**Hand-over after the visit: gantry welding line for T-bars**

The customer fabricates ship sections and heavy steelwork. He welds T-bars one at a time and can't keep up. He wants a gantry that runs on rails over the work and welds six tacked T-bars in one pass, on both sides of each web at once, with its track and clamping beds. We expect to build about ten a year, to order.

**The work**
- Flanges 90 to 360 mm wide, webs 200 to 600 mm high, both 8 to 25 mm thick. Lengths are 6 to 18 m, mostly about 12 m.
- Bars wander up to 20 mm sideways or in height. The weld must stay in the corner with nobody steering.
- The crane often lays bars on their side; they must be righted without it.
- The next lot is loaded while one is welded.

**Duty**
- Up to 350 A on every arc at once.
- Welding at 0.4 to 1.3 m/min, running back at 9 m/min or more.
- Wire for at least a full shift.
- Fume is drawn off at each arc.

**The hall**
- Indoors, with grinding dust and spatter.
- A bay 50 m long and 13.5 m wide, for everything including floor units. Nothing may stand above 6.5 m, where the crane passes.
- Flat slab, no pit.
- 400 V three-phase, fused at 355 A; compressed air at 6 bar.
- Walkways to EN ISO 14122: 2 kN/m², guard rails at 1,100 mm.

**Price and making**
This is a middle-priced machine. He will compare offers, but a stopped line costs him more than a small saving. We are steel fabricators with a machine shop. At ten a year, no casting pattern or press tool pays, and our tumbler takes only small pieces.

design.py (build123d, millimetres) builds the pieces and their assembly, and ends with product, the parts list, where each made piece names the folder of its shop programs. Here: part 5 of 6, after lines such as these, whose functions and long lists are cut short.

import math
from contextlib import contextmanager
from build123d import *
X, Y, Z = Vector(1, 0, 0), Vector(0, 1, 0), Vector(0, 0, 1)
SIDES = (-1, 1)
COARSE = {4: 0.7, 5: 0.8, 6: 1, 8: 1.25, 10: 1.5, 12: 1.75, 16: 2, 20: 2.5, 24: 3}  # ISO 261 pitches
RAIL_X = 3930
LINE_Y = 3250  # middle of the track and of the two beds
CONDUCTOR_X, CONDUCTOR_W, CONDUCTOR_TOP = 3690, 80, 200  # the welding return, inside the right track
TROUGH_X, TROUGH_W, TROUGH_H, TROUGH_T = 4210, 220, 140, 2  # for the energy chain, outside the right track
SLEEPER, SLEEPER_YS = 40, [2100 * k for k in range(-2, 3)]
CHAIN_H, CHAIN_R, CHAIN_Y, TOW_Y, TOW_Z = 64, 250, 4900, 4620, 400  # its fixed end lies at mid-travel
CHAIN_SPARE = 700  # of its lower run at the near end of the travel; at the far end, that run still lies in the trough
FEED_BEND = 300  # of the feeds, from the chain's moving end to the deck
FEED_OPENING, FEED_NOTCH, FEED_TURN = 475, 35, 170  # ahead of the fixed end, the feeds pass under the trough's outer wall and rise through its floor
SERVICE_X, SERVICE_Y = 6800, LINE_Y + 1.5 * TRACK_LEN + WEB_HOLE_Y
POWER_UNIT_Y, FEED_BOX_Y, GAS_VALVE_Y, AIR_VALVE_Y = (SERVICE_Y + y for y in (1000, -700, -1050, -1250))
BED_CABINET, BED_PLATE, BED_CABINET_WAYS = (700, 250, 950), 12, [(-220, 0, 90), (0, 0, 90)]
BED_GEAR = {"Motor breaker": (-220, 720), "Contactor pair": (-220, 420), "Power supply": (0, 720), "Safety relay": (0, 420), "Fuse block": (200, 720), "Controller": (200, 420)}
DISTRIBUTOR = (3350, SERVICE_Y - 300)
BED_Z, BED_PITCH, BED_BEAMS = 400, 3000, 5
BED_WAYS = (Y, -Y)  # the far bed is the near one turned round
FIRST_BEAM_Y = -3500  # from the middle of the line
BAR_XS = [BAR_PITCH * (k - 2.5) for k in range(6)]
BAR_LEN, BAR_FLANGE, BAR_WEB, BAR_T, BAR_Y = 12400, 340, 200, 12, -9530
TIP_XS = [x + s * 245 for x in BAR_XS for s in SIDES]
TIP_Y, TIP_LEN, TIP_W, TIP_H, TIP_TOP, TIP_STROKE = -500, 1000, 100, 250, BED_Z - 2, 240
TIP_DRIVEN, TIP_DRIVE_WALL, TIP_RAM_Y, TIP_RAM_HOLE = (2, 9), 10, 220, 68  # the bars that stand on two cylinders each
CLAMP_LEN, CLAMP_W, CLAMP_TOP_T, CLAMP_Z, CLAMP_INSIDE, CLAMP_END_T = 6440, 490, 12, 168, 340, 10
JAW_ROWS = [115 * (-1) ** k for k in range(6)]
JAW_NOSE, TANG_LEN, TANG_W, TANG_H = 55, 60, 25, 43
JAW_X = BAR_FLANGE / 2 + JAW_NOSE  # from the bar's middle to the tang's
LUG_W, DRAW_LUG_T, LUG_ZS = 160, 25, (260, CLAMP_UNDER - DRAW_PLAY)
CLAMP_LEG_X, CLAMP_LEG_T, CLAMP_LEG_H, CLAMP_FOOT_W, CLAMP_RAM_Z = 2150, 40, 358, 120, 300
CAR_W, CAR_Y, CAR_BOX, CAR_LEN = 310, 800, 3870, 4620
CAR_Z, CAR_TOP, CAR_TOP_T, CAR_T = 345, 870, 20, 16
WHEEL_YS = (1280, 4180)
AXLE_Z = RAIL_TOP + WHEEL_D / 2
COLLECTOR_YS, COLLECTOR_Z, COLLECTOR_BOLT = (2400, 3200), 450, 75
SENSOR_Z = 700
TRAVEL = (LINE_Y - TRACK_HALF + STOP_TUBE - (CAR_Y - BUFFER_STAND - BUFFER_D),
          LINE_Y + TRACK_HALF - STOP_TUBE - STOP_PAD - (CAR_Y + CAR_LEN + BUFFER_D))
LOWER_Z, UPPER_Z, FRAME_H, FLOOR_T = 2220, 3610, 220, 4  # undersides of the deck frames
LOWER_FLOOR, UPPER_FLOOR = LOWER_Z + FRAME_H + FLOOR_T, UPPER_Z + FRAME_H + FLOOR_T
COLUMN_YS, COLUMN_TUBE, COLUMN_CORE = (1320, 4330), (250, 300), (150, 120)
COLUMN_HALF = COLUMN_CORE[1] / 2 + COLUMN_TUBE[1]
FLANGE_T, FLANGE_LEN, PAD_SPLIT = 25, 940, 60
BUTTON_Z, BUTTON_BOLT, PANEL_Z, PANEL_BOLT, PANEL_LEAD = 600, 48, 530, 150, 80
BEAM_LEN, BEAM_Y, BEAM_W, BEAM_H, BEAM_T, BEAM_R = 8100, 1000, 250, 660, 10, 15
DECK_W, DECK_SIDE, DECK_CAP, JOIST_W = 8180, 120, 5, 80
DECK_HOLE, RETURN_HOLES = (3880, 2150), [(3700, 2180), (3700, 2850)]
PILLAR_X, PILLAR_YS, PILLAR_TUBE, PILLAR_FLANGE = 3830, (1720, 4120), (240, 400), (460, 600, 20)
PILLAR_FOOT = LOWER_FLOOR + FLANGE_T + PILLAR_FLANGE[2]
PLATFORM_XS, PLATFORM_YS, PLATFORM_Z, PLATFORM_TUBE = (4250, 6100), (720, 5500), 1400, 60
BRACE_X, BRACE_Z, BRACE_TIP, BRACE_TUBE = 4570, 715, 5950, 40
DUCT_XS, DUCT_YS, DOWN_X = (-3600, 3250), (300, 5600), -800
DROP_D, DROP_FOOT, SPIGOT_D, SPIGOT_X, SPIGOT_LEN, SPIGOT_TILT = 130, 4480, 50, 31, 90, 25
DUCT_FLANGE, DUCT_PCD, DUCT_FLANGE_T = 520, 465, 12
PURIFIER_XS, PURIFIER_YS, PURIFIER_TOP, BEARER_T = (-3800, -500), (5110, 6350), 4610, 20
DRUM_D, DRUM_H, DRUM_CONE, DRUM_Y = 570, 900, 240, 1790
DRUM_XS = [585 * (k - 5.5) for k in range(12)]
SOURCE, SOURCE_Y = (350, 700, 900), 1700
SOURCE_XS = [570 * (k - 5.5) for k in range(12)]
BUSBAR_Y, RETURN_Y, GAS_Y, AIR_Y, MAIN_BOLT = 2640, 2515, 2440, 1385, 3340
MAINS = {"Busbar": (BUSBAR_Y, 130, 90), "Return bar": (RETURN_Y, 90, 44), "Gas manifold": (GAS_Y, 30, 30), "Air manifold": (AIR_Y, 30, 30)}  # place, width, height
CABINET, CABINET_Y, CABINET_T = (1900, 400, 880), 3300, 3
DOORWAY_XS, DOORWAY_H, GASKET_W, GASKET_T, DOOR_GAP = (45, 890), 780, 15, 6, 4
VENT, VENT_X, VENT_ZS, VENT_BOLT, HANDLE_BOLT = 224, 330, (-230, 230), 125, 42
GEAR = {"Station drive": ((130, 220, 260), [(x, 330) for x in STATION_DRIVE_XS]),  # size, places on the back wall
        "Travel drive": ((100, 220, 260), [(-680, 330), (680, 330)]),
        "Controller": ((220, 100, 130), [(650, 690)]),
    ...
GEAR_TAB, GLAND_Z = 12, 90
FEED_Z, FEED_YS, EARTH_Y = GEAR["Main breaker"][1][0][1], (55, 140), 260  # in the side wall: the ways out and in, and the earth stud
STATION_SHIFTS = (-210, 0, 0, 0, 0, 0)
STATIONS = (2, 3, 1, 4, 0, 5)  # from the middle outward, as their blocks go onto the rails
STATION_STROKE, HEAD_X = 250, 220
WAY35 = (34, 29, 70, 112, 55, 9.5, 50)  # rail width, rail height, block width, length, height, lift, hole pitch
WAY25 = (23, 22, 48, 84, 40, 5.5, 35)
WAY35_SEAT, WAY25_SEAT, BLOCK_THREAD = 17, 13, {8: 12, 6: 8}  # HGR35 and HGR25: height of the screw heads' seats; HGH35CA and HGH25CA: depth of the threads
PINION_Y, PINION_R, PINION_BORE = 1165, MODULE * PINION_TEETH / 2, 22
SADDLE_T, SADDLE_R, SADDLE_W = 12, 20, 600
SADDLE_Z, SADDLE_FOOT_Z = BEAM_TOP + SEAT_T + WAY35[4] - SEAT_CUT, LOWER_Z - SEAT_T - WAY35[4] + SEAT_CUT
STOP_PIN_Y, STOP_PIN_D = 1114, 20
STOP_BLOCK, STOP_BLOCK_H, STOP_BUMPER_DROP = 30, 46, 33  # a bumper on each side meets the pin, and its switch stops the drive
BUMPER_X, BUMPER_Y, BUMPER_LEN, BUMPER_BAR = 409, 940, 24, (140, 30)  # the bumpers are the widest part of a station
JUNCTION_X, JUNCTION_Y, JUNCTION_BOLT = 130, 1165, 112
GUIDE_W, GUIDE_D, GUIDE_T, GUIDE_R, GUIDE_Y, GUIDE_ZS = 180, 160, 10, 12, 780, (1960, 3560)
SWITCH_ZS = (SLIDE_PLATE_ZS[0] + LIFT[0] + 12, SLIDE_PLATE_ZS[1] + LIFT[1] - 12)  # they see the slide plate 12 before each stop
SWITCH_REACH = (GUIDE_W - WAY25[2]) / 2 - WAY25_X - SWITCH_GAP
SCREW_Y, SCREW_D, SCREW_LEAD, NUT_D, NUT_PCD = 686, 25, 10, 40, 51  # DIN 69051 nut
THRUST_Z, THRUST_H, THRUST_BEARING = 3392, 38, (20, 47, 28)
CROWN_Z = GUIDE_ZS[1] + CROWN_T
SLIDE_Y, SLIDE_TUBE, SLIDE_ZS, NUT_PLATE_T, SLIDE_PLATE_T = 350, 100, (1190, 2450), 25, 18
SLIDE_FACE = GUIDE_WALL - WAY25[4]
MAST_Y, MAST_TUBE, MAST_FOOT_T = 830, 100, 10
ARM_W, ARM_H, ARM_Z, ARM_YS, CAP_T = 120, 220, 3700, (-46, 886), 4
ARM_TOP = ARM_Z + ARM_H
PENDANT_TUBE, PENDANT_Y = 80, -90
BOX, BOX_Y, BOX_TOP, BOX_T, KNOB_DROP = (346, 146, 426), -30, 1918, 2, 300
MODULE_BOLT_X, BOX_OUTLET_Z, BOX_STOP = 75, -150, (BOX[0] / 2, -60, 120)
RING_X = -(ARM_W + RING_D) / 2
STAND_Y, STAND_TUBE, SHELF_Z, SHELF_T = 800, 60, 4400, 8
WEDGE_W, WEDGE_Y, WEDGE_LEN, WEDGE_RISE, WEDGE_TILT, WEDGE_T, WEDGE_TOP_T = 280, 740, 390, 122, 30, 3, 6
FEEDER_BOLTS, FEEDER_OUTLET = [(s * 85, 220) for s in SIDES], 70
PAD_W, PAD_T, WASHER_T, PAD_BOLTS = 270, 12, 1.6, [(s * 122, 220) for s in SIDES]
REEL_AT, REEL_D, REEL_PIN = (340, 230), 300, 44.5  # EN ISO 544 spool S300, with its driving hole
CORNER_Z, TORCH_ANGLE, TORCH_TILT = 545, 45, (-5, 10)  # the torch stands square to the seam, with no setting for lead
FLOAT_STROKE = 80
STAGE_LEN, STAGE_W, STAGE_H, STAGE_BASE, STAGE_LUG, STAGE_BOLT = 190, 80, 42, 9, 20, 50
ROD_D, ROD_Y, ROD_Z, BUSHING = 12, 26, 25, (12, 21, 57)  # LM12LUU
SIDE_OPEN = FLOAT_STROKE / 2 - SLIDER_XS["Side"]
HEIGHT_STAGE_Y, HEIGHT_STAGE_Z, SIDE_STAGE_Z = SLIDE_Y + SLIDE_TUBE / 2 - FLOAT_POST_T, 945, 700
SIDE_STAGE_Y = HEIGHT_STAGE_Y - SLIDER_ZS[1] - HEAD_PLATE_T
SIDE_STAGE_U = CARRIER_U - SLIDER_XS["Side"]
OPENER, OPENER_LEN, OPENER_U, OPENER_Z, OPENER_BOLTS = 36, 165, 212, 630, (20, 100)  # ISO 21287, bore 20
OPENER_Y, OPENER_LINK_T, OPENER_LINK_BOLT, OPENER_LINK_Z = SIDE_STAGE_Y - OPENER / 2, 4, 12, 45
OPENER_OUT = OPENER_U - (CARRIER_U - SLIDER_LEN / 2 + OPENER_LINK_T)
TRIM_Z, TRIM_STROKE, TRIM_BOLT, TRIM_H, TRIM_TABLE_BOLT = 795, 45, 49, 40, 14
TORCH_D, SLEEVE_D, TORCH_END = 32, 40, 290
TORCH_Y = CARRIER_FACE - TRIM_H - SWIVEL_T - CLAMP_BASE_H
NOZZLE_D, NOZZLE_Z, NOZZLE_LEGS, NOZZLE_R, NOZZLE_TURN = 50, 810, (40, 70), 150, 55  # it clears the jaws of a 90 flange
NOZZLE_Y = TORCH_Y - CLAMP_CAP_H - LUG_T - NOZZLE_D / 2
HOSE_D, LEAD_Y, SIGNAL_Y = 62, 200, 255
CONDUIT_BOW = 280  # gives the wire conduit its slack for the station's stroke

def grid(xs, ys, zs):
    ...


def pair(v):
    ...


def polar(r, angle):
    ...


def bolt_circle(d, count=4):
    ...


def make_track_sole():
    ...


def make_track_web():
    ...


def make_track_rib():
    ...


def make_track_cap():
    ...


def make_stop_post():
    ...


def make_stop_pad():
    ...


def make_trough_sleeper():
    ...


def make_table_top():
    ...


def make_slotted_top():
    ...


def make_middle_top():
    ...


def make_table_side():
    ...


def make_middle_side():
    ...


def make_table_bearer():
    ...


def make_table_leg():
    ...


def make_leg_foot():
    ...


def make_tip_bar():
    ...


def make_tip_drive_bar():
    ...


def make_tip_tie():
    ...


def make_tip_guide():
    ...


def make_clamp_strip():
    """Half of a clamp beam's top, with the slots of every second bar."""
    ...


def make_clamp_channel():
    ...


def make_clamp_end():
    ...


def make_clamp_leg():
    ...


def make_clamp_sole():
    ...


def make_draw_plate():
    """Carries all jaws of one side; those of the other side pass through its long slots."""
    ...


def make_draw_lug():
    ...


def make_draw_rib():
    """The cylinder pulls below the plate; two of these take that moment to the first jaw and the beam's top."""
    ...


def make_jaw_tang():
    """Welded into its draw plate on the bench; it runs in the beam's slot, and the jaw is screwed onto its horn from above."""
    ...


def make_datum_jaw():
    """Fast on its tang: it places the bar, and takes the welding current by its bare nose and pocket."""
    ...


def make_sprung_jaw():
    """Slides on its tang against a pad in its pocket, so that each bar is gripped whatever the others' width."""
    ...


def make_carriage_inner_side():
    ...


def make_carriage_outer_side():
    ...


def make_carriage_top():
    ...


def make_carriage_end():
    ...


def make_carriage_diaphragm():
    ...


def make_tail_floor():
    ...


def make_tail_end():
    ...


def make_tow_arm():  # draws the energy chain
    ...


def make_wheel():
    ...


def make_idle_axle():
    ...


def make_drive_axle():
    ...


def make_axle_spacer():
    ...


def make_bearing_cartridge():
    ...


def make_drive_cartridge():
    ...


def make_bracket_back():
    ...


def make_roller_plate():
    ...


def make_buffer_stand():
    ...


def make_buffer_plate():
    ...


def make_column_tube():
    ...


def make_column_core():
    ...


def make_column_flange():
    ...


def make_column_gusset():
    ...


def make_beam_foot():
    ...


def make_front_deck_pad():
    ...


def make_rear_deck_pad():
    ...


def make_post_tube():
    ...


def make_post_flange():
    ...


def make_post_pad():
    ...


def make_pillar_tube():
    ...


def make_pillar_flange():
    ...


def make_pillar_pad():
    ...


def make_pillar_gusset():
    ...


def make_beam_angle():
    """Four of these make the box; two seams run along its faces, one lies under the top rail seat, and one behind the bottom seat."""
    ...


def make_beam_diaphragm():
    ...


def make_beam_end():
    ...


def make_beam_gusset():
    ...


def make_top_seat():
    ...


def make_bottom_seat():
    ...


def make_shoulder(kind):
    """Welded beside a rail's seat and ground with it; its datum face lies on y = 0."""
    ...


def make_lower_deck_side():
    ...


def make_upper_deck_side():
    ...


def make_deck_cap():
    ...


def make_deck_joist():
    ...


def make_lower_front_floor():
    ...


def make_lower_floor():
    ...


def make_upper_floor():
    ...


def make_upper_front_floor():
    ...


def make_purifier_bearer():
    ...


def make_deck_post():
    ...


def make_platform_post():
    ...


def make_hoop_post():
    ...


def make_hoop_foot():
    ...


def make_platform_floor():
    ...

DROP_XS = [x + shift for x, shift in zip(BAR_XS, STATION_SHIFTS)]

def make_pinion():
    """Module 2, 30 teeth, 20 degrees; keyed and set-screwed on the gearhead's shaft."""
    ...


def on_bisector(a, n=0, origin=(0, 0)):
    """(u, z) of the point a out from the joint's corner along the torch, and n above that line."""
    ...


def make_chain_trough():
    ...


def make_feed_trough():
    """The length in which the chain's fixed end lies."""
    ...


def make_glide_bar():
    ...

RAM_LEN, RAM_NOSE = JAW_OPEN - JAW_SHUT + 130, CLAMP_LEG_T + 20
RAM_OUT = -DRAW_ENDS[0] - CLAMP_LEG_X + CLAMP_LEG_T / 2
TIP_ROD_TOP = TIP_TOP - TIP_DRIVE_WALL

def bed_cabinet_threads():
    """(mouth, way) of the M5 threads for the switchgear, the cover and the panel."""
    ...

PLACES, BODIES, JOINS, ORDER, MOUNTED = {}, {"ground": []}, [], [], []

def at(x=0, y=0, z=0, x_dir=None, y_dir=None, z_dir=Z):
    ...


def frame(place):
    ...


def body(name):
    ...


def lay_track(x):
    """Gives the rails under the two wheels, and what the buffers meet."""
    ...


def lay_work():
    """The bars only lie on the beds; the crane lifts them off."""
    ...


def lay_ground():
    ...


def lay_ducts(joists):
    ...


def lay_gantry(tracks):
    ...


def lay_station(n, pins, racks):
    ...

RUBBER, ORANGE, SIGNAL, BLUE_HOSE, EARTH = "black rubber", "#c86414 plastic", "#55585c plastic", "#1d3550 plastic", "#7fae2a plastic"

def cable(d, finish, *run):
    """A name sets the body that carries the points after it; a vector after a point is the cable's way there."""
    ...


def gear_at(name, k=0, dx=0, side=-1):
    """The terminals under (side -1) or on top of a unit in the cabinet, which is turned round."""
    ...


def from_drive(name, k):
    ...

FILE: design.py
def run_head(n, s, hand):
    station = f"station {n + 1}"
    lift, height, torch = (f"{name} {n + 1}{hand}" for name in ("lift", "height float", "torch"))
    x0, k = DROP_XS[n] + s * HEAD_X, 2 * n + (s > 0)
    box, box_top = JUNCTION_X - s * HEAD_X, SADDLE_Z + SADDLE_T + 130
    c, t = polar(1, SPIGOT_TILT)
    guide = SLIDE_ZS[0]
    with frame(at(x0)):
        # Hose and lead hang in bows that are long enough for the lift's lowest place; the hose slides in its rings as the station moves.
        cable(HOSE_D, RUBBER, "gantry", (s * (SPIGOT_X + SPIGOT_LEN * t - HEAD_X), DUCT_YS[0], DROP_FOOT - 3 - SPIGOT_LEN * c), Vector(s * t, 0, -c),
              station, (RING_X, 0, ARM_TOP + 20), -Z, (RING_X, 0, ARM_Z - 20), -Z, (-235, -360, 3200), (-255, -380, 2780), (-105, 10, 2400), (-20, 130, 2100), (-125, 130, 1720),
              lift, (0, NOZZLE_Y, guide + 60), -Z, (0, NOZZLE_Y, guide - 40), -Z, torch, (0, NOZZLE_Y, NOZZLE_Z), -Z)
        u, z = on_bisector(TORCH_END)
        outlet, (wc, ws) = FEEDER_OUTLET, polar(1, WEDGE_TILT)
        feeder = lambda x, y, z: (x, WEDGE_Y + y * wc - z * ws, SHELF_Z + SHELF_T + WEDGE_RISE + y * ws + z * wc)
        cable(22, RUBBER, station, feeder(0, outlet, PAD_T), Vector(0, ws, -wc), (0, STAND_Y, SHELF_Z), -Z, (0, STAND_Y, ARM_TOP + 20), -Z, (0, STAND_Y - 80, ARM_TOP - 60), -Y,
              (0, LEAD_Y + 110, ARM_TOP - 60), -Y, (0, LEAD_Y, ARM_Z + 50), -Z, (0, LEAD_Y, ARM_Z - 100), -Z, (150, 430, 3200), (160, 440, 2850), (85, 190, 2400), (150, 400, 1950), (135, 370, 1650),
              lift, (0, LEAD_Y, guide + 60), -Z, (0, LEAD_Y, guide - 40), -Z, (s * 40, TORCH_Y, z + 130), -Z, torch, (s * (u - HEAD_X), TORCH_Y, z), Vector(-s, 0, -1))
        up_mast = lambda x, dx: (station, (box + dx, JUNCTION_Y - 25, box_top), Z, (x, MAST_Y + 10, GUIDE_ZS[1] - 60), Z, (x, MAST_Y + 10, ARM_Z + 15), Z)
        cable(12, ORANGE, *up_mast(-12, 30 * s - 10), (0, SCREW_Y + 42, CROWN_Z + 192), -Y)
        cable(10, SIGNAL, *up_mast(14, 30 * s + 10), (44, SCREW_Y + 60, ARM_Z + 90), -Y, (44, LEAD_Y - 40, ARM_Z + 100), -Y, (0, ARM_YS[0] + 10, ARM_Z + ARM_H / 2), -Y,
              (0, PENDANT_Y, ARM_Z + 55), -Z, (0, PENDANT_Y, BOX_TOP - 20), -Z, (0, BOX_Y - 28, BOX_TOP - BOX[2] / 2 + 70), -Z)
        module = BOX_TOP - BOX[2] / 2
        cable(5, SIGNAL, station, (30, BOX_Y - 55, module - 55), -Z, (0, BOX_Y - BOX[1] - 4 + 45, BOX_TOP - KNOB_DROP), -Y)
        cable(5, SIGNAL, station, (35, BOX_Y - 25, module + 70), Z, (BOX_STOP[0] - 45, BOX_Y + BOX_STOP[1], module + BOX_STOP[2]), X)
        to_cell = lambda x: (station, (x, BOX_Y - 38, module - 70), -Z, (x, BOX_Y, module + BOX_OUTLET_Z), Y, (x + 130, 120, 1250), (x + 110, 250, 1450), (x + 50, SIGNAL_Y, 1500),
                             lift, (x, SIGNAL_Y, guide + 40), -Z, (x, SIGNAL_Y, guide - 20), -Z)
        end = STAGE_LEN / 2 + 12
        side = SIDE_STAGE_U - HEAD_X + end
        cable(5, SIGNAL, *to_cell(-7 * s), (0, HEIGHT_STAGE_Y - ROD_Z, HEIGHT_STAGE_Z + end), -Z)
        cable(5, SIGNAL, *to_cell(7 * s), (s * 120, SIGNAL_Y + 20, 950), height, (s * (side + 40), SIDE_STAGE_Y - ROD_Z, SIDE_STAGE_Z + 50), -Z, (s * side, SIDE_STAGE_Y - ROD_Z, SIDE_STAGE_Z), -s * X)
        cable(8, BLUE_HOSE, *to_cell(0), (s * 160, SIGNAL_Y + 10, 950), height, (s * (OPENER_U + OPENER_LEN - HEAD_X - 12), OPENER_Y, OPENER_Z + OPENER / 2), -Z)
        for e, z in zip(SIDES, SWITCH_ZS):
            y, level = SLIDE_FACE - SLIDE_PLATE_T / 2, box_top - 70 + 8 * e
            across = ((-160, 1000, level), Y, (-100, 1055, level), X, (box - 120, 1055, level), X, (box - 60, JUNCTION_Y - 55, level), Y) if s < 0 else ((-160, JUNCTION_Y - 55, level + 30), Y)
            cable(5, SIGNAL, station, (-GUIDE_W / 2 - 38, y, z), -X, (-160, y + 30, z - 40 * e), -e * Z, (-160, y + 40, level + 60 * e), -e * Z, *across)
        source, drum, rear = SOURCE_XS[k] - x0, DRUM_XS[k] - x0, BEAM_Y + BEAM_W + 80
        cable(36, RUBBER, "gantry", (source, SOURCE_Y, LOWER_FLOOR + 480), -Y, ((source + 190) / 2, rear + 110, LOWER_FLOOR + 600), (190, rear, UPPER_Z - 100), Z, (190, rear, UPPER_FLOOR + 200), Z,
              (230, rear - 60, SHELF_Z + 350), station, feeder(225, 230, 130), Vector(0, -wc, -ws), feeder(95, 90, 130), -X)
        hood = UPPER_FLOOR + DRUM_H + DRUM_CONE - 15
        cable(12, "#e6e6e0 plastic", "gantry", (drum, DRUM_Y - 50, hood), -Y, ((drum - 100) / 2 - CONDUIT_BOW, 1380, hood),
              station, feeder(-100, REEL_AT[0], 90), Vector(0, -wc, -ws), feeder(-40, 165, 90), Vector(0, -wc, -ws))


def run_station(n):
    station, x, top = f"station {n + 1}", DROP_XS[n], SADDLE_Z + SADDLE_T
    pitch = SOURCE_XS[1] - SOURCE_XS[0]
    gap, floor = pitch * round((x + JUNCTION_X) / pitch), LOWER_FLOOR + 17
    start = from_drive("Station drive", 5 - n)
    cable(32, ORANGE, "gantry", *start, ((start[0][0] + gap) / 2, 3040, floor + 10), (gap, BUSBAR_Y + 70, floor + 110), -Y, (gap, BUSBAR_Y - 100, floor + 110), -Y, (gap, SOURCE_Y + 100, floor + 10), -Y,
          (gap, 1380, floor + 130), Z, station, (x + JUNCTION_X, 1420, top - 60), Z, (x + JUNCTION_X, JUNCTION_Y + 55, top + 70), -Y)
    cable(12, ORANGE, station, (x + JUNCTION_X - 80, JUNCTION_Y + 20, top + 130), Z, (x + 42 - HEAD_X, PINION_Y, top + 257), -X)
    cable(8, BLUE_HOSE, "gantry", (gap + 50, AIR_Y, LOWER_FLOOR + MAINS["Air manifold"][2]), Z, (gap + 50, 1560, top - 200), Z, station, (x + JUNCTION_X + 50, JUNCTION_Y + 55, top + 70), -Y)
    for s, hand in zip(SIDES, "LR"):
        cable(4, SIGNAL, station, (x + s * (BUMPER_X - 18), BUMPER_Y + 12, top + 15), Y, (x + s * 280, 1030, top + 25), -s * X, (x + JUNCTION_X + s * 80, JUNCTION_Y - 55, top + 30), Y)
        u, rear = x + s * (STOP_BLOCK / 2 + 6), JUNCTION_Y + 55
        cable(4, SIGNAL, station, (u, STOP_PIN_Y + 12, SADDLE_Z - STOP_BUMPER_DROP), Y, (u, rear - 35, SADDLE_Z - 8), Y, (u, rear + 10, SADDLE_Z - 8), Y,
              (u + 30, rear + 40, top + 10), Z, (x + JUNCTION_X - 70 + s * 15, rear, top + 40), -Y)
        run_head(n, s, hand)

def run_gantry():
    floor, (w, _, _), gland = LOWER_FLOOR + 30, CABINET, LOWER_FLOOR + GLAND_Z
    breaker, level = gear_at("Main breaker")[0] + GEAR["Main breaker"][0][0] / 2, LOWER_FLOOR + FEED_Z
    # The gliding energy chain, 210 x 64, carries four single cores of 150 mm2 (bent to ten diameters), the gas and air hoses, and the control cable.
    low, loop = SLEEPER + TROUGH_T + CHAIN_H / 2, CHAIN_Y + (TRAVEL[1] - TRAVEL[0]) / 4 + CHAIN_SPARE
    cable(CHAIN_H, "#1c1c1e plastic", "ground", (TROUGH_X, CHAIN_Y, low), Y, (TROUGH_X, loop, low), Y, (TROUGH_X, loop + CHAIN_R, low + CHAIN_R), Z, (TROUGH_X, loop, low + 2 * CHAIN_R), -Y,
          (TROUGH_X, loop - 2500, low + CHAIN_H), -Y, (TROUGH_X, TOW_Y + 2000, low + CHAIN_H), -Y, "gantry", (TROUGH_X, TOW_Y + 40, TOW_Z), -Y)
    def from_chain(dx, rise):
        """Forward under the platform, clear of the deck's ladder, and up behind the inner handrail."""
        x, gap, z = TROUGH_X + dx, (DECK_W / 2 + PLATFORM_XS[0]) / 2, BRACE_Z + FEED_BEND
        return ("gantry", (x, TOW_Y, TOW_Z + 40), Z, (x, TOW_Y, BRACE_Z), Z, (x, TOW_Y - FEED_BEND, z), -Y, (x, rise + FEED_BEND, z), -Y, (gap, rise, z + FEED_BEND), Z,
                (gap, rise, LOWER_FLOOR - 80), Z, (gap - 260, rise, floor + 150), -X)
    def outlet(s, dx, dz):
        return (s * 850 + dx, CABINET_Y + 30, gland + dz), -Y, (s * 850 + dx, CABINET_Y - 30, gland + dz), -Y
    def inside(s, name, dx, dz):
        return (gear_at(name, dx=4 * s), -Z, (gear_at(name)[0] + s * 60, CABINET_Y + 170, gland + 450), s * X, (s * 780, CABINET_Y + 200 + 2 * dx, gland + 430), s * X,
                (s * 850 + dx, CABINET_Y + 200 + 2 * dx, gland + 200), -Z, *outlet(s, dx, dz))
    way_out, way_in = (CABINET_Y + y for y in FEED_YS)
    cable(62, RUBBER, *from_chain(-70, 3600), (3000, 3600, floor + 10), -X, (w / 2 + 620, CABINET_Y + 200, floor + 200), (w / 2 + 20, way_in, level), -X, (breaker, way_in, level), -X)
    cable(62, RUBBER, "gantry", (breaker, way_out, level), X, (w / 2 + 20, way_out, level), X, (w / 2 + 330, CABINET_Y - 150, floor + 330), (w / 2 + 350, BUSBAR_Y + 65, floor + 20), -Y)
    for d, dx, rise, x, y in ((25, 0, 3450, 3450, GAS_Y), (16, 40, 3400, 3500, AIR_Y)):
        cable(d, BLUE_HOSE, *from_chain(dx, rise), (x, 2900, floor + 100), -Y, (x, y + 100, floor + 10), -Y, (MAIN_BOLT - 20, y, floor - 6), -X)
    cable(14, SIGNAL, *from_chain(80, 3520), (3000, 3520, floor - 20), -X, (1050, CABINET_Y - 200, floor - 10), -X, (850, CABINET_Y - 30, gland - 15), Y,
          (850, CABINET_Y + 100, gland - 15), Y, (850, CABINET_Y + 250, gland + 200), Z, (600, CABINET_Y + 250, gland + 400), -X, (-380, CABINET_Y + 250, gland + 400), -X, gear_at("Safety relay"), Z)
    stud = (w / 2 - 25, CABINET_Y + EARTH_Y, level)
    cable(16, EARTH, "gantry", (breaker - 20, CABINET_Y + 183, level), Y, stud, X)
    doors = CABINET_Y + CABINET[1] + CABINET_T + DOOR_GAP
    for s in SIDES:
        cable(6, EARTH, "gantry", stud, -X, *[(250 - w / 2, doors - 120, level)] * (s < 0), (s * (w / 2 - 120), doors - 90, level - 200), -Z, (s * (w / 2 - 120), doors, level - 260), Y)
    cable(5, SIGNAL, "gantry", gear_at("Fuse block"), -Z, (-300, doors - 140, gland + 440), X, (VENT_X - 100, doors - 140, gland + 440), X, (VENT_X, doors - 60, LOWER_FLOOR + CABINET[2] / 2 + VENT_ZS[0] + VENT / 2), -Z)
    def link(d, first, second, k=0, dx=0):
        a, b = gear_at(first, dx=dx), gear_at(second, k, dx) if GEAR[second][1][k][1] > 500 else gear_at(second, k, dx, 1)
        cable(d, SIGNAL, "gantry", a, -Z, ((a[0] + b[0]) / 2, a[1] + min(8 * d, 90), a[2] - 60 - 2 * d), b, Z if GEAR[second][1][k][1] > 500 else -Z)
    for first, second, d, dx in (("Main breaker", "Contactor pair", 20, 40), ("Contactor pair", "Drive breakers", 20, -50), ("Main breaker", "Power supply", 8, 0), ("Power supply", "Fuse block", 8, 0),
                                 ("Fuse block", "Controller", 6, -15), ("Fuse block", "Safety relay", 6, 15), ("Safety relay", "Contactor pair", 6, -10), ("Safety relay", "Controller", 6, 0)):
        link(d, first, second, dx=dx)
    for name in ("Station drive", "Travel drive"):
        for k in range(len(GEAR[name][1])):
            link(10, "Drive breakers", name, k, 25)
            link(6, "Controller", name, k, -25)
    back = SOURCE_Y + SOURCE[1]
    for x in SOURCE_XS:
        cable(25, RUBBER, "gantry", (x, BUSBAR_Y - 65, floor + 38), -Y, (x, back, floor + 60), -Y)
        cable(22, RUBBER, "gantry", (x + 90, RETURN_Y, LOWER_FLOOR + MAINS["Return bar"][2]), Z, (x + 90, back, floor + 150), -Y)
        cable(12, BLUE_HOSE, "gantry", (x - 90, GAS_Y, LOWER_FLOOR + MAINS["Gas manifold"][2]), Z + Y, (x - 90, back, floor + 110), -Y)
    cable(16, RUBBER, "gantry", (-1200, BUSBAR_Y + 65, floor), Y, (-1200, 4400, floor - 20), Y, (-1200, PURIFIER_YS[0], floor + 150), Y)
    for s in SIDES:
        hx, hy = s * DECK_HOLE[0], DECK_HOLE[1]
        def down(dx, dy):
            return (s * 3300, 3000 + 4 * dy, floor - 10), s * X, (hx + dx, hy + 260, floor + 90), -Y, (hx + dx, hy + dy, LOWER_FLOOR + 10), -Z, (hx + dx, hy + dy, LOWER_Z - 50), -Z
        cable(20, ORANGE, "gantry", *from_drive("Travel drive", s < 0), *down(s * 14, 8), (hx + s * 14, hy + 8, CAR_TOP + 250), -Z, (s * (RAIL_X + 300), hy, CAR_TOP + 10),
              (s * (RAIL_X + CAR_W / 2 + 205), WHEEL_YS[0] + 665, AXLE_Z), -Y)
        button = lambda y, dx: (s * RAIL_X + dx, y + COLUMN_HALF + 35, CAR_TOP + FLANGE_T + BUTTON_Z + 40)
        cable(8, SIGNAL, "gantry", *inside(s, "Safety relay", -10, 20), *down(0, -20), button(COLUMN_YS[0], -15), -Z)
        cable(8, SIGNAL, "gantry", button(COLUMN_YS[0], 15), Z, (s * RAIL_X, 2100, LOWER_Z - 90), Y, (s * (RAIL_X - 200), 3700, LOWER_Z - 90), Y, (s * (RAIL_X - 200), 4800, LOWER_Z - 130), Y, button(COLUMN_YS[1], 0), -Z)
        cable(8, SIGNAL, "gantry", *inside(s, "Safety relay", -22, 0), (s * 1050, CABINET_Y - 120, floor - 20), s * X, (s * 3400, PILLAR_YS[1] + 400, floor - 20), s * X,
              (s * PILLAR_X, PILLAR_YS[1] + 380, PILLAR_FOOT + 250), Z, (s * PILLAR_X, PILLAR_YS[1] + PILLAR_TUBE[1] / 2 + 35, PILLAR_FOOT + BUTTON_Z - 40), Z)
        inner = s * (RAIL_X - CAR_W / 2 - 50)
        cable(6, SIGNAL, "gantry", *inside(s, "Controller", 10, 20), *down(-s * 17, -8), (inner, hy - 150, CAR_TOP + 40), -Y, (inner, CAR_Y + 40, CAR_TOP - 30), -Y, (s * (RAIL_X - 35), CAR_Y - 45, SENSOR_Z + 20), s * X)
    panel = PILLAR_X + PILLAR_TUBE[0] / 2 + 22
    cable(10, SIGNAL, "gantry", *inside(1, "Safety relay", 22, 0), (1050, CABINET_Y - 80, floor - 20), X, (3700, CABINET_Y - 150, floor - 20), X, (panel, 2400, floor), -Y,
          (panel, PILLAR_YS[0] + PANEL_LEAD, PILLAR_FOOT + 200), Z, (panel, PILLAR_YS[0] + PANEL_LEAD, PILLAR_FOOT + PANEL_Z - 115), Z)
    for s, (hx, hy), y in zip(SIDES, RETURN_HOLES, COLLECTOR_YS):
        cable(64, RUBBER, "gantry", (3000 - 60 * s, RETURN_Y, LOWER_FLOOR + MAINS["Return bar"][2]), Z, (3380, RETURN_Y, floor + 400), X, (hx, hy, LOWER_FLOOR + 10), -Z, (hx, hy, LOWER_Z - 50), -Z,
              (CONDUCTOR_X, y, COLLECTOR_Z + 35), -Z)


def run_services():
    """From the floor's units to the energy chain, and under its trough and through the track to the beds' distributor."""
    def to_chain(lane, y, dx):
        x, turn = TROUGH_X + TROUGH_W + lane, CHAIN_Y - FEED_TURN
        return (x + 400, y, 32), -X, (x, y - 400, 32), -Y, (x, turn, 32), -Y, ((x + TROUGH_X + dx) / 2, turn - (x - TROUGH_X - dx) / 2, 32), -X, \
            (TROUGH_X + dx, turn, 32), Y, (TROUGH_X + dx, CHAIN_Y, SLEEPER + TROUGH_T + CHAIN_H / 2), Y
    def under(name, dy=0):
        u, z = BED_GEAR[name]
        return SERVICE_X + 70, SERVICE_Y + u + dy, z - GEAR[name][0][2] / 2
    def leaving(name, k, dy, dz=0):
        y, z = SERVICE_Y + BED_CABINET_WAYS[k][0] + dy, BED_CABINET_WAYS[k][2] + dz
        past = ((SERVICE_X + 200, y, 520), -Z, (SERVICE_X + 200, y, 260), -Z) if under(name)[2] > 500 else ()
        return "ground", under(name, dy), -Z, *past, (SERVICE_X + 15, y, z), -X, (SERVICE_X - 20, y, z), -X
    def to_beds(dy, z):
        x, y = DISTRIBUTOR
        return (TROUGH_X + 300, SERVICE_Y + 2 * dy, 16), -X, (TROUGH_X - TROUGH_W / 2, SERVICE_Y + 2 * dy, 24), (RAIL_X, SERVICE_Y + dy, z), -X, (CONDUCTOR_X - 2 * dy, y + 150, 20), (x + 40, y + 3 * dy, 35), -X
    cable(62, RUBBER, "ground", (SERVICE_X, FEED_BOX_Y, 100), -X, *to_chain(200, FEED_BOX_Y, -60))
    cable(25, BLUE_HOSE, "ground", (SERVICE_X, GAS_VALVE_Y, 32), -X, *to_chain(130, GAS_VALVE_Y, 0))
    cable(16, BLUE_HOSE, "ground", (SERVICE_X, AIR_VALVE_Y, 32), -X, *to_chain(90, AIR_VALVE_Y, 40))
    cable(14, SIGNAL, *leaving("Safety relay", 1, -18), (SERVICE_X - 700, FEED_BOX_Y + 150, 32), -X, *to_chain(260, FEED_BOX_Y + 150, -100))
    cable(8, SIGNAL, *leaving("Safety relay", 1, 0), *to_beds(-14, 72))
    cable(8, SIGNAL, *leaving("Controller", 1, 18), *to_beds(14, 72))
    cable(28, RUBBER, "ground", (SERVICE_X, POWER_UNIT_Y - 200, 620), -X, (SERVICE_X - 300, POWER_UNIT_Y - 300, 200), (SERVICE_X - 800, SERVICE_Y + 400, 25), -X, *to_beds(0, 48))
    cable(16, RUBBER, *leaving("Motor breaker", 0, -15), (SERVICE_X - 200, FEED_BOX_Y + 300, 120), -Y, (SERVICE_X, FEED_BOX_Y + 130, 150), X)
    cable(16, RUBBER, *leaving("Contactor pair", 0, 15), (SERVICE_X - 150, SERVICE_Y, 160), Y, (SERVICE_X - 100, POWER_UNIT_Y + 200, 400), Z, (SERVICE_X + 220, POWER_UNIT_Y + 200, 750), X)
    cable(8, SIGNAL, *leaving("Safety relay", 1, 10, 20), (SERVICE_X - 100, SERVICE_Y + 200, 130), Y, (SERVICE_X - 100, POWER_UNIT_Y - 290, 500), Z, (SERVICE_X, POWER_UNIT_Y - 290, 680), X)
    x, y, z = under("Safety relay")
    roof = (SERVICE_X + BED_CABINET[1] / 2, SERVICE_Y + PANEL_LEAD)
    cable(8, SIGNAL, "ground", (x, y + 15, z + GEAR["Safety relay"][0][2]), Z, (*roof, 620), Z, (*roof, BED_CABINET[2]), Z)
    for first, second, d in (("Motor breaker", "Contactor pair", 10), ("Motor breaker", "Power supply", 8), ("Power supply", "Fuse block", 8), ("Fuse block", "Controller", 6), ("Fuse block", "Safety relay", 6),
                             ("Safety relay", "Contactor pair", 6), ("Safety relay", "Controller", 6)):
        a, b = Vector(under(first, 15)), Vector(under(second, -15))
        cable(d, SIGNAL, "ground", tuple(a), -Z, *((tuple((a + b) / 2 - Z * 70), tuple(b), Z) if a.Z == b.Z else (tuple(b + Z * GEAR[second][0][2]), -Z)))


def run_beds():
    """Pressure and tank hose, valve bus and stop loop each go from the distributor toward both ends, from one tee to the next."""
    x0, y0 = DISTRIBUTOR
    beams = [LINE_Y + way.Y * (FIRST_BEAM_Y - BED_PITCH * k) for way in BED_WAYS for k in range(BED_BEAMS)]
    rams = [LINE_Y + way.Y * (FIRST_BEAM_Y - BED_PITCH * (k + 0.5) + TIP_Y) + v for way in BED_WAYS for k in range(0, BED_BEAMS - 1, 2) for v in pair(TIP_RAM_Y)]
    valves = grid(CLAMP_LEG_X - CLAMP_LEG_T / 2 - RAM_LEN + 35, beams, CLAMP_RAM_Z - 70) + grid(TIP_XS[TIP_DRIVEN[1]] - 110, rams, 14)
    def daisy(d, finish, last, tees, e):
        for x, y, z in sorted((p for p in tees if e * (p[1] - y0) > 0), key=lambda p: e * p[1]):
            if z < CLAMP_Z:
                arrive, leave = ((x, y - e * 250, z), e * Y, (x, y - e * 30, z), e * Y), ((x, y + e * 30, z), e * Y)
            else:
                arrive, leave = ((x, y - e * 400, 12), e * Y, (x, y - e * 12, z), Z), ((x, y + e * 12, z), -Z, (x, y + e * 400, 12), e * Y)
            cable(d, finish, "ground", *last, *arrive)
            last = leave
    for e in SIDES:
        daisy(8, SIGNAL, ((x0, y0 + e * 100, 35), e * Y), grid(CLAMP_LEN / 2 + 35, beams, CLAMP_RAM_Z - 40), e)
        for s in SIDES:
            for d, finish, dx in ((20, RUBBER, 10), (8, SIGNAL, -12)):
                y = y0 + e * (50 + 25 * s + dx)
                daisy(d, finish, ((x0 - 40, y, 35), -X, (s * valves[0][0] + 400, y, 12), -X), [(s * (u + dx), v, w) for u, v, w in valves], e)
    for n, y in enumerate(beams):  # a slack bond, brazed under the datum row's right-hand tang, takes the welding current to the conductor rail
        bed, k = divmod(n, BED_BEAMS)
        x, y, way = BAR_XS[-1] - BED_WAYS[bed].Y * JAW_X, y + JAW_ROWS[-1], BED_WAYS[bed] * (-1) ** k
        cable(44, RUBBER, f"left jaws {n + 1}", (x, y, BED_Z - TANG_H), -Z, (x, y, CLAMP_Z + 20), -Z, (x, y + way.Y * 165, 30), way,
              "ground", ((x + 3400) / 2, y + way.Y * 560, 25), X, (3400, y + way.Y * 260, 60), -way, (CONDUCTOR_X - 12, y, CONDUCTOR_TOP - 55), X)


def lay_out():
    tracks = [lay_track(s * RAIL_X) for s in SIDES]
    lay_ground()
    with body("gantry"):
        pins, racks, joists = lay_gantry(tracks)
        for n in STATIONS:
            lay_station(n, pins, racks)
        lay_ducts(joists)
    lay_work()
    run_services()
    run_beds()
    run_gantry()
    for n in STATIONS:
        run_station(n)


# ======================================================================== Pieces

MILD, S355, SHEET, C45, ALLOY = "mild steel S235", "structural steel S355", "steel DC01", "steel C45", "alloy steel 42CrMo4"
ALUMINIUM, SPRING, PHENOLIC = "aluminium 6061-T6", "spring steel", "phenolic laminate"
BLUE, NAVY, YELLOW, WHITE, PALE, GREY = (f"#{code} paint" for code in ("1673c8", "12457e", "e0d040", "f2f2f2", "d8d8d8", "b4b4b4"))
DECK, DARK, BLACK = (f"#{code} paint" for code in ("4a4a46", "3c3c3c", "1c1c1e"))
STEEL, BLACKENED, ANODISED, BROWN = "steel", "blackened steel", "anodised aluminium", "#6b4226 plastic"

CLAMP_RAM = "hydraulic cylinder 80/40 x 360, 160 bar, with nose M64 x 2, position transducer, 24 V fieldbus way valve and lock valves"
TIP_RAM = "hydraulic cylinder 50/36 x 240, 160 bar, with foot, position transducer, 24 V fieldbus way valve and lock valves"
AIR_RAM = "compact air cylinder 20/10 x 80, 6 bar, low friction, with spring-applied rod lock"
AXLE_BRG = "sealed spherical roller bearing BS2-2218-2RS, 90 x 160 x 48"
THRUST_BRG = "sealed angular-contact bearing pair 7204, 20 x 47 x 28"
TRAVEL_MOTOR = "servo gearmotor 400 V 1.5 kW, bevel gearbox 300:1, keyed hollow shaft 60 with retaining disc, 24 V brake and absolute encoder"
STATION_MOTOR = "servo gearmotor 400 W, planetary 50:1, with 24 V brake and absolute encoder"
LIFT_MOTOR = "servo gearmotor 400 W, planetary 5:1, with 24 V brake and absolute encoder"
BALL_SCREW = "ball screw 25 x 10 with flanged nut and standard end journals"
ROLLER = "sealed cam follower KRE 62 with eccentric collar"
TRIM_SLIDE = "dovetail cross slide 45 x 45 with self-locking lead screws and knobs"
FEEDER = "four-roll wire feeder 42 V 100 W with its reel"


def made(name, material, finish):
    return {"folder": name.lower().replace(" ", "_"), "material": material, "finish": finish}


def bought(what, finish=None, grams=None, **more):
    return {"bought": what, **({"finish": finish, "grams": grams} if finish else {}), **more}


def male(d, start, end, pitch=None):
    return {"male": True, "d": d, "pitch": pitch or COARSE[d], "from": list(start), "to": list(end)}


def female(d, start, end, pitch=None):
    return {**male(d, start, end, pitch), "male": False}


def block_threads(size, d):
    return [female(d, (x, y, z), (x, y, z - BLOCK_THREAD[d])) for x, y, z in grid(pair(size[6] / 2), pair(size[6] / 2), size[4])]


def purifier_threads():
    x, y, z = DOWN_X - sum(PURIFIER_XS) / 2, DUCT_YS[1] - sum(PURIFIER_YS) / 2, PURIFIER_TOP - LOWER_FLOOR - BEARER_T
    return [female(16, (x + u, y + v, z), (x + u, y + v, z - 30)) for u, v in bolt_circle(DUCT_PCD, 8)]


MADE = [
    (MILD, DARK, ["Track sole", "Track web", "Track rib", "Track cap", "Stop pad", "Bracket back", "Roller plate", "Buffer stand", "Buffer plate", "Trough sleeper"]),
    (S355, DARK, ["Stop post"]),
    (MILD, WHITE, ["Table top", "Slotted top", "Middle top", "Clamp strip"]),
    (MILD, BLUE, ["Table side", "Middle side", "Table bearer", "Table leg", "Leg foot", "Tip bar", "Tip guide"]),
    (S355, BLUE, ["Tip drive bar", "Tip tie"]),
    (MILD, GREY, ["Beam angle", "Clamp channel", "Clamp end", "Clamp sole"]),
    (S355, GREY, ["Clamp leg", "Draw plate", "Draw lug", "Draw rib"]),
    (S355, YELLOW, ["Datum jaw", "Sprung jaw"]),
    (S355, STEEL, ["Jaw tang"]),
    (S355, BLUE, ["Carriage inner side", "Carriage outer side", "Carriage top", "Carriage end", "Carriage diaphragm", "Tail floor", "Tail end", "Tow arm",
        "Column tube", "Column core", "Column flange", "Column gusset", "Post tube", "Post flange", "Pillar tube", "Pillar flange", "Pillar gusset"]),
    (ALLOY, STEEL, ["Wheel", "Idle axle", "Drive axle"]),
    (C45, STEEL, ["Axle spacer", "Pinion"]),
    (C45, BLUE, ["Bearing cartridge", "Drive cartridge"]),
    (S355, GREY, ["Beam diaphragm", "Beam end", "Beam gusset", "Beam foot", "Top seat", "Bottom seat", "Beam shoulder"]),
    (S355, DECK, ["Lower deck side", "Upper deck side", "Front deck pad", "Rear deck pad", "Post pad", "Deck joist"]),
    (S355, BLUE, ["Pillar pad"]),
    (MILD, DECK, ["Deck cap", "Lower front floor", "Lower floor", "Upper front floor", "Upper floor", "Purifier bearer", "Platform floor"]),
    (MILD, YELLOW, ["Deck post", "Platform post", "Hoop post", "Hoop foot", "Hoop", "Ladder stile", "Ladder rung", "Gate top rail", "Gate knee rail",
        "Short top rail", "Short knee rail", "Front top rail", "Front knee rail", "Side top rail", "Side knee rail", "Rear top rail",
        "Rear knee rail", "Long top rail", "Long knee rail", "Inner top rail", "Inner knee rail", "Upper top rail", "Upper knee rail",
        "Landing top rail", "Landing knee rail"]),
    (S355, BLUE, ["Platform front", "Platform stringer", "Platform joist", "Platform tie", "Brace post", "Brace", "Strut stub", "Brace strut",
        "Strut link", "Link tab", "Brace tie", "Tail tie", "Stile tie"]),
    (MILD, PALE, ["Left duct", "Right duct", "Side duct", "Rear duct", "Down duct", "Duct cap", "Duct flange", "Drop pipe", "Drop cap",
        "Hose spigot", "Jib sill", "Jib post", "Jib cap", "Front jib", "Side jib", "Duct cradle"]),
    (SHEET, GREY, ["Cabinet", "Cabinet corner", "Cabinet front", "Fan door", "Outlet door", "Control box", "Box lid"]),
    (MILD, BLUE, ["Saddle", "Saddle foot", "Saddle gusset", "Foot gusset", "Stop block", "Bumper bar", "Guide body", "Lift shoulder"]),
    (S355, BLUE, ["Guide crown"]),
    (C45, BLACKENED, ["Thrust block", "Steady block"]),
    (MILD, BLACKENED, ["Thrust cover"]),
    (MILD, BLUE, ["Slide plate", "Nut plate", "Slide cheek", "Slide tube", "Slide flange", "Float post"]),
    (ALUMINIUM, ANODISED, ["Stage frame", "Stage slider", "Hanger", "Swivel", "Clamp base", "Clamp cap"]),
    (SPRING, STEEL, ["Height spring", "Side spring"]),
    (MILD, GREY, ["Opener link", "Carrier", "Tracker arm", "Nozzle lug", "Fume nozzle"]),
    (ALLOY, STEEL, ["Tracker half"]),
    (PHENOLIC, BROWN, ["Head insulator", "Torch sleeve", "Feeder pad"]),
    (MILD, GREY, ["Mast foot", "Mast", "Arm", "Arm rear cap", "Arm front cap", "Pendant tube", "Pendant cap", "Hose ring"]),
    (MILD, PALE, ["Stand post", "Left shelf", "Right shelf", "Wedge top", "Wedge cheek", "Hood half"]),
]
MADE_PIECES = {name: made(name, material, finish) for material, finish, names in MADE for name in names}
BOUGHT_PIECES = {
    "Crane rail": bought("crane rail 43 kg/m", DARK, 475000),
    "Rail clip": bought("weld-on rail clip with its bolt", DARK, 1400, material=S355),
    "Chain trough": bought("steel guide trough 220 x 140 for a gliding energy chain", DARK, 83000, material=MILD),
    "Feed trough": bought("steel guide trough 220 x 140 for a gliding energy chain, with infeed opening", DARK, 81000, material=MILD),
    "Glide bar": bought("weld-on glide bar 15 x 15 x 6000 for the guide trough, with its push-on sliding strip", DARK, 7500, material=MILD),
    "T-bar": bought("tacked T-bar 340 x 12 and 200 x 12, the work", "#8e8c88 paint", 630000, prop=True),
    "Clamp cylinder": bought(CLAMP_RAM, DARK, 17000, threads=[male(64, (0, 0, 0), (-RAM_NOSE, 0, 0), 2)]),
    "Clamp rod": bought(CLAMP_RAM, "chrome", 12500, threads=[male(24, (-RAM_OUT, 0, 0), (-RAM_OUT - DRAW_LUG_T, 0, 0))]),
    "Cylinder nut": bought("lock nut M64 x 2", STEEL, 380, threads=[female(64, (0, 0, 0), (0, 0, 16), 2)]),
    "Tip cylinder": bought(TIP_RAM, DARK, 12500),
    "Tip rod": bought(TIP_RAM, "chrome", 2900, threads=[female(10, (0, 0, TIP_ROD_TOP), (0, 0, TIP_ROD_TOP - 22))]),
    "Jaw pad": bought("polyurethane spring block 95 Shore A, 25 x 44 x 17", "#c86414 plastic", 23, material="TPU"),
    "Shoulder screw": bought("shoulder screw ISO 7379 10 x 10, M8", BLACKENED, 21, threads=[male(8, (0, 0, -10), (0, 0, -23))]),
    "Power unit": bought("two-stage hydraulic power unit 400 V 5.5 kW, 100 L/min to 25 bar and 16 L/min to 160 bar, with tank, filter, relief valve, pressure switch and 24 V dump valve", DARK, 260000),
    "Distributor": bought("four-way hydraulic manifold block 160 bar, with a four-way M12 splitter", DARK, 9000),
    "Bed cabinet": bought("floor-standing steel enclosure 700 x 250 x 950, IP55, with mounting plate", GREY, 42000, threads=[female(5, p, Vector(p) + way * 10) for p, way in bed_cabinet_threads()]),
    "Bed cabinet cover": bought("gasketed cover of the enclosure 700 x 950", GREY, 11000),
    "Operator panel": bought("operator panel 24 V 12 W, IP65, with touch screen, start, reset, hold-to-run buttons and two-channel emergency stop", GREY, 2600),
    "Conductor rail": bought("steel-capped aluminium conductor rail 4500 A, on insulators, with its joint bars", DARK, 185000),
    "Collector": bought("sprung current collector 2500 A, copper-graphite brush 80 x 160, on an insulated bracket", DARK, 11000),
    "Feed box": bought("floor isolator 400 V 400 A with 355 A fuses and a 16 A branch", GREY, 45000),
    "Gas valve": bought("shut-off valve and regulator for shielding gas, 4 bar, 300 L/min", DARK, 2600),
    "Air valve": bought("shut-off valve, filter and regulator for compressed air, 6 bar", DARK, 2200),
    "Wheel key": bought("parallel key DIN 6885 A 25 x 14 x 80", STEEL, 205),
    "Drive key": bought("parallel key DIN 6885 A 18 x 11 x 140", STEEL, 210),
    "Axle bearing inner ring": bought(AXLE_BRG, STEEL, 1400),
    "Axle bearing outer ring": bought(AXLE_BRG, STEEL, 2300),
    "Travel gearmotor": bought(TRAVEL_MOTOR, BLACK, 125000),
    "Travel output": bought(TRAVEL_MOTOR, STEEL, 6500),
    "Torque bush": bought("bonded torque-arm bush 17.5 x 30 x 23, elastic between two steel sleeves", BLACKENED, 50),
    "Roller stud": bought(ROLLER, STEEL, 400, threads=[male(24, (0, 0, 24.4), (0, 0, 49.4), 1.5)]),
    "Roller ring": bought(ROLLER, STEEL, 400),
    "Rail scraper": bought("adjustable rail scraper in its holder", DARK, 1200),
    "Buffer": bought("polyurethane buffer 100 x 100 with M12 stud", BLACK, 700, threads=[male(12, (0, 0, 0), (0, 0, -25))]),
    "Range sensor": bought("laser distance sensor 24 V 3 W for slow-down and overtravel", BLACK, 650),
    "Stop button": bought("emergency stop switch 24 V 6 A, two channels, in its box", "#c0281e plastic", 300),
    "Pendant stop": bought("emergency stop switch 24 V 6 A, two channels, M22", "#c0281e plastic", 60, threads=[male(22.3, (0, 0, 0), (0, 20, 0), 1)]),
    "Safety gate": bought("self-closing ladder gate EN ISO 14122-3 with its sprung hinge", YELLOW, 4500),
    "Bumper": bought("buffer stop M8 with built-in limit switch 24 V", BLACK, 70, threads=[male(8, (0, 0, 0), (0, 0, -13))]),
    "Beam rail": bought("profile guide rail size 35, butt-jointed to 7200", STEEL, 45000),
    "Beam block": bought("ball guide block size 35 with wipers", STEEL, 1450, threads=block_threads(WAY35, 8)),
    "Lift rail": bought("profile guide rail size 25", STEEL, 3200),
    "Lift block": bought("ball guide block size 25 with wipers", STEEL, 510, threads=block_threads(WAY25, 6)),
    "Rack": bought("hardened rack module 2, 170 teeth", STEEL, 5200),
    "Stop pin": bought("ISO2338 20x50"),
    "Tracker pin": bought("ISO2338 8x24"),
    "Grommet 25": bought("push-in rubber cable grommet for a hole of 25", "black rubber", 3, material="rubber EPDM"),
    "Grommet 44": bought("push-in rubber cable grommet for a hole of 44", "black rubber", 6, material="rubber EPDM"),
    "Grommet 54": bought("push-in rubber cable grommet for a hole of 54", "black rubber", 7, material="rubber EPDM"),
    "Grommet 70": bought("push-in rubber cable grommet for a hole of 70", "black rubber", 9, material="rubber EPDM"),
    "Hand hole cap": bought("push-in cap for a hole of 110", "#b4b4b4 plastic", 40, material="TPE"),
    "Insulating bush": bought("flanged insulating bush for M6", BROWN, 1, material=PHENOLIC),
    "Sunk screw": bought("ISO10642 M10x25"),
    "Clinch nut": bought("CLINCH M5"),
    "Nut M10": bought("ISO4032 M10"),
    "Roller nut": bought("all-metal lock nut M24 x 1.5", STEEL, 110, threads=[female(24, (0, 0, 0), (0, 0, 21.5), 1.5)]),
    "Washer": bought("ISO7089 M6"),
    "Pipe plug": bought("ribbed push-in plug for tube 42 x 2.5", "#e0d040 plastic", 14, material="TPE"),
    "Knee rail plug": bought("ribbed push-in plug for tube 27 x 2", "#e0d040 plastic", 6, material="TPE"),
    "Set screw": bought("ISO4026 M6x10"),
    "Tapping screw": bought("TAPPING 4.2x9.5"),
    "Station motor": bought(STATION_MOTOR, NAVY, 5200),
    "Station shaft": bought(STATION_MOTOR, STEEL, 300),
    "Lift motor": bought(LIFT_MOTOR, BLACK, 2900),
    "Lift shaft": bought(LIFT_MOTOR, STEEL, 110),
    "Coupling": bought("jaw coupling 40 x 50 with clamp hubs, bores 14 with keyways", ANODISED, 150),
    "Ball screw": bought(BALL_SCREW, STEEL, 5400, threads=[male(20, (0, 0, THRUST_BEARING[2] - 1), (0, 0, 44), 1)]),
    "Ball nut": bought(BALL_SCREW, STEEL, 480),
    "Lock nut": bought("self-locking shaft nut M20 x 1 with nylon insert", STEEL, 25, threads=[female(20, (0, 0, 0), (0, 0, 10), 1)]),
    "Thrust bearing inner ring": bought(THRUST_BRG, STEEL, 70),
    "Thrust bearing outer ring": bought(THRUST_BRG, STEEL, 150),
    "Steady bearing inner ring": bought("BEARING 6004"),
    "Steady bearing outer ring": bought("BEARING 6004"),
    "Tracker bearing inner ring": bought("BEARING 608"),
    "Tracker bearing outer ring": bought("BEARING 608"),
    "Proximity switch": bought("inductive proximity sensor M12 x 1, 24 V, range 4 mm", STEEL, 30, threads=[male(12, (0, 0, 0), (0, 0, -SWITCH_REACH), 1)]),
    "Junction box": bought("junction box with keyed plugs for three servos, 24 V sensors and air", GREY, 1800),
    "Stage rod": bought("hardened and ground guide rod 12 g6 x 190", STEEL, 168),
    "Ball bushing": bought("linear ball bushing LM12LUU", STEEL, 65),
    "Load cell": bought("load cell 500 N, 24 V, M24 x 1.5, with spring mandrel", STEEL, 150, threads=[male(24, (0, 0, 0), (STAGE_LUG - 2, 0, 0), 1.5)]),
    "Opener cylinder": bought(AIR_RAM, ANODISED, 480, threads=[female(5, (x, OPENER / 2, 0), (x, OPENER / 2 - 7.5, 0)) for x in OPENER_BOLTS]),
    "Opener rod": bought(AIR_RAM, "chrome", 100, threads=[female(6, (-OPENER_OUT, 0, 0), (14 - OPENER_OUT, 0, 0))]),
    "Trim base": bought(TRIM_SLIDE, ANODISED, 220),
    "Trim saddle": bought(TRIM_SLIDE, ANODISED, 230),
    "Trim table": bought(TRIM_SLIDE, ANODISED, 50, threads=[female(5, (0, y, 10), (0, y, 0)) for y in pair(TRIM_TABLE_BOLT)]),
    "Torch": bought("air-cooled machine welding torch 500 A, barrel 32", STEEL, 900),
    "Remote module": bought("remote I/O block 24 V 8 W with two load-cell inputs and two 3/2 air valves", DARK, 700),
    "Jog knob": bought("jog selector switch 24 V, M22", BLACK, 70, threads=[male(22.3, (0, 0, 0), (0, 20, 0), 1)]),
    "Knob nut": bought("ring nut M22 for a panel switch", BLACK, 5, threads=[female(22.3, (0, 0, 0), (0, 6, 0), 1)]),
    "Wire feeder": bought(FEEDER, PALE, 9000),
    "Wire reel": bought(FEEDER, BLACK, 1500),
    "Wire drum": bought("250 kg drum of 1.4 flux-cored wire with its hood", "#8a6052 paint", 260000),
    "Power source": bought("inverter welding source 400 V 500 A 24 kVA with gas valve and fieldbus", NAVY, 58000),
    "Busbar": bought("busbar trunking 400 V 400 A with earth bar and thirteen fused taps", GREY, 95000),
    "Return bar": bought("insulated copper return bar 4200 A with twelve sockets", DARK, 141000),
    "Gas manifold": bought("shielding gas manifold with twelve flow regulators", GREY, 16000),
    "Air manifold": bought("compressed-air manifold with six outlets", GREY, 9000),
    "Station drive": bought("three-axis servo drive 400 V 3 x 400 W, 3 x 9 A peak, with brake outputs and safe torque off", DARK, 3800),
    "Travel drive": bought("servo drive 400 V 1.5 kW, 15 A peak, with brake output and safe torque off", DARK, 2900),
    "Controller": bought("PLC 24 V 15 W with fieldbus master", DARK, 900),
    "Safety relay": bought("dual-channel safety relay 24 V", YELLOW, 300),
    "Power supply": bought("power supply 400 V to 24 V 40 A", GREY, 1900),
    "Contactor pair": bought("two contactors in series 400 V 65 A, coils 24 V", DARK, 2400),
    "Drive breakers": bought("eight three-pole circuit breakers 400 V C10 A on a comb bar", GREY, 3200),
    "Motor breaker": bought("motor circuit breaker 400 V, set to 13 A", GREY, 400),
    "Fuse block": bought("eight-way electronic fuse 24 V, 2 to 6 A a way", GREY, 250),
    "Breaker handle": bought("lockable door-coupled handle for the main breaker, with shaft", "#c0281e plastic", 450),
    "Filter fan": bought("filter fan 24 V 40 W, 250 m3/h, IP54", "#b4b4b4 plastic", 1900),
    "Outlet filter": bought("outlet filter 250 x 250, IP54", "#b4b4b4 plastic", 500),
    "Door gasket": bought("foam-in-place gasket compound, laid 15 x 6", "black rubber", 45, material="PU foam"),
    "Door hinge": bought("weld-on steel hinge 80", GREY, 90, material=MILD),
    "Main breaker": bought("main circuit breaker switch 400 V 355 A with fused branches of 63 and 6 A", DARK, 6500),
    "Purifier": bought("cartridge fume purifier with fan 400 V 11 kW, 2500 m3/h at 9 kPa", GREY, 1100000, threads=purifier_threads()),
}


def placed(name, piece):
    return [place * piece for place in PLACES[name]]


def all_heads(joint_name, value):
    return {f"{joint_name} {n + 1}{hand}": value for n in STATIONS for hand in "LR"}


def near_jaws(value):
    return {f"{side} jaws {k + 1}": value for k in range(BED_BEAMS) for side in ("left", "right")}


# The heads open, come down beside the web and close on it; the lifts then go on until the height floats stand at mid-stroke.
# Before the wheels run off the bar's end, the lifts rise until those floats hang on their stops and the rod locks shut, so that the torches keep their line.
TOUCH_LIFT, SEAM_END = BED_Z + BAR_T - CORNER_Z, LINE_Y + BAR_Y + BAR_LEN / 2 - TORCH_Y
SHOW = [{"move": {**all_heads("side float", SIDE_OPEN), **near_jaws(200)}, "seconds": 0.5},
        {"move": {**all_heads("lift", 480), "station 1": -STATION_SHIFTS[0]}, "seconds": 0.8},
        {"move": {"gantry": -6500, **near_jaws(0)}, "seconds": 1.2},
        {"move": all_heads("lift", TOUCH_LIFT), "seconds": 0.8},
        {"move": all_heads("side float", BAR_T / 2), "seconds": 0.3},
        {"move": {**all_heads("lift", TOUCH_LIFT - FLOAT_STROKE / 2), **all_heads("height float", FLOAT_STROKE / 2)}, "seconds": 0.2},
        {"move": {"gantry": SEAM_END - 400}, "seconds": 2.4, "steady": True},
        {"move": {"gantry": SEAM_END - 150, **all_heads("lift", TOUCH_LIFT), **all_heads("height float", 0)}, "seconds": 0.2, "steady": True},
        {"move": {"gantry": SEAM_END}, "seconds": 0.1, "steady": True},
        {"move": all_heads("side float", SIDE_OPEN), "seconds": 0.3},
        {"move": all_heads("lift", 480), "seconds": 0.7}]

if __name__ == "__main__":
    lay_out()
    assembly = Compound(children=[
        *placed("Track sole", make_track_sole()),  # Track sole
        *placed("Track web", make_track_web()),  # Track web
        *placed("Track rib", make_track_rib()),  # Track rib
        *placed("Track cap", make_track_cap()),  # Track cap
        *placed("Stop pad", make_stop_pad()),  # Stop pad
        *placed("Bracket back", make_bracket_back()),  # Bracket back
        *placed("Roller plate", make_roller_plate()),  # Roller plate
        *placed("Buffer stand", make_buffer_stand()),  # Buffer stand
        *placed("Buffer plate", make_buffer_plate()),  # Buffer plate
        *placed("Chain trough", make_chain_trough()),  # Chain trough
        *placed("Feed trough", make_feed_trough()),  # Feed trough
        *placed("Glide bar", make_glide_bar()),  # Glide bar
        *placed("Trough sleeper", make_trough_sleeper()),  # Trough sleeper
        *placed("Stop post", make_stop_post()),  # Stop post
        *placed("Table top", make_table_top()),  # Table top
        *placed("Slotted top", make_slotted_top()),  # Slotted top
        *placed("Middle top", make_middle_top()),  # Middle top
        *placed("Clamp strip", make_clamp_strip()),  # Clamp strip
        *placed("Table side", make_table_side()),  # Table side
        *placed("Middle side", make_middle_side()),  # Middle side
        *placed("Table bearer", make_table_bearer()),  # Table bearer
        *placed("Table leg", make_table_leg()),  # Table leg
        *placed("Leg foot", make_leg_foot()),  # Leg foot
        *placed("Tip bar", make_tip_bar()),  # Tip bar
        *placed("Tip guide", make_tip_guide()),  # Tip guide
        *placed("Tip drive bar", make_tip_drive_bar()),  # Tip drive bar
        *placed("Tip tie", make_tip_tie()),  # Tip tie
        *placed("Beam angle", make_beam_angle()),  # Beam angle
        *placed("Clamp channel", make_clamp_channel()),  # Clamp channel

        *placed("Clamp end", make_clamp_end()),  # Clamp end
        *placed("Clamp sole", make_clamp_sole()),  # Clamp sole
        *placed("Clamp leg", make_clamp_leg()),  # Clamp leg
        *placed("Draw plate", make_draw_plate()),  # Draw plate
        *placed("Draw lug", make_draw_lug()),  # Draw lug
        *placed("Draw rib", make_draw_rib()),  # Draw rib
        *placed("Datum jaw", make_datum_jaw()),  # Datum jaw
        *placed("Sprung jaw", make_sprung_jaw()),  # Sprung jaw
        *placed("Jaw tang", make_jaw_tang()),  # Jaw tang
        *placed("Carriage inner side", make_carriage_inner_side()),  # Carriage inner side
        *placed("Carriage outer side", make_carriage_outer_side()),  # Carriage outer side
        *placed("Carriage top", make_carriage_top()),  # Carriage top
        *placed("Carriage end", make_carriage_end()),  # Carriage end
        *placed("Carriage diaphragm", make_carriage_diaphragm()),  # Carriage diaphragm
        *placed("Tail floor", make_tail_floor()),  # Tail floor
        *placed("Tail end", make_tail_end()),  # Tail end
        *placed("Tow arm", make_tow_arm()),  # Tow arm
        *placed("Column tube", make_column_tube()),  # Column tube
        *placed("Column core", make_column_core()),  # Column core
        *placed("Column flange", make_column_flange()),  # Column flange
        *placed("Column gusset", make_column_gusset()),  # Column gusset
        *placed("Post tube", make_post_tube()),  # Post tube
        *placed("Post flange", make_post_flange()),  # Post flange
        *placed("Pillar tube", make_pillar_tube()),  # Pillar tube
        *placed("Pillar flange", make_pillar_flange()),  # Pillar flange
        *placed("Pillar gusset", make_pillar_gusset()),  # Pillar gusset
        *placed("Wheel", make_wheel()),  # Wheel
        *placed("Idle axle", make_idle_axle()),  # Idle axle
        *placed("Drive axle", make_drive_axle()),  # Drive axle
        *placed("Axle spacer", make_axle_spacer()),  # Axle spacer
        *placed("Pinion", make_pinion()),  # Pinion
        *placed("Bearing cartridge", make_bearing_cartridge()),  # Bearing cartridge
        *placed("Drive cartridge", make_drive_cartridge()),  # Drive cartridge
        *placed("Beam diaphragm", make_beam_diaphragm()),  # Beam diaphragm
        *placed("Beam end", make_beam_end()),  # Beam end
        *placed("Beam gusset", make_beam_gusset()),  # Beam gusset
        *placed("Beam foot", make_beam_foot()),  # Beam foot
        *placed("Top seat", make_top_seat()),  # Top seat
        *placed("Bottom seat", make_bottom_seat()),  # Bottom seat
        *placed("Beam shoulder", make_shoulder("Beam")),  # Beam shoulder
        *placed("Lower deck side", make_lower_deck_side()),  # Lower deck side
        *placed("Upper deck side", make_upper_deck_side()),  # Upper deck side
        *placed("Front deck pad", make_front_deck_pad()),  # Front deck pad
        *placed("Rear deck pad", make_rear_deck_pad()),  # Rear deck pad
        *placed("Post pad", make_post_pad()),  # Post pad
        *placed("Deck joist", make_deck_joist()),  # Deck joist
        *placed("Pillar pad", make_pillar_pad()),  # Pillar pad
        *placed("Deck cap", make_deck_cap()),  # Deck cap
        *placed("Lower front floor", make_lower_front_floor()),  # Lower front floor
        *placed("Lower floor", make_lower_floor()),  # Lower floor
        *placed("Upper front floor", make_upper_front_floor()),  # Upper front floor
        *placed("Upper floor", make_upper_floor()),  # Upper floor
        *placed("Purifier bearer", make_purifier_bearer()),  # Purifier bearer
        *placed("Platform floor", make_platform_floor()),  # Platform floor
        *placed("Deck post", make_deck_post()),  # Deck post
        *placed("Platform post", make_platform_post()),  # Platform post
        *placed("Hoop post", make_hoop_post()),  # Hoop post
        *placed("Hoop foot", make_hoop_foot()),  # Hoop foot
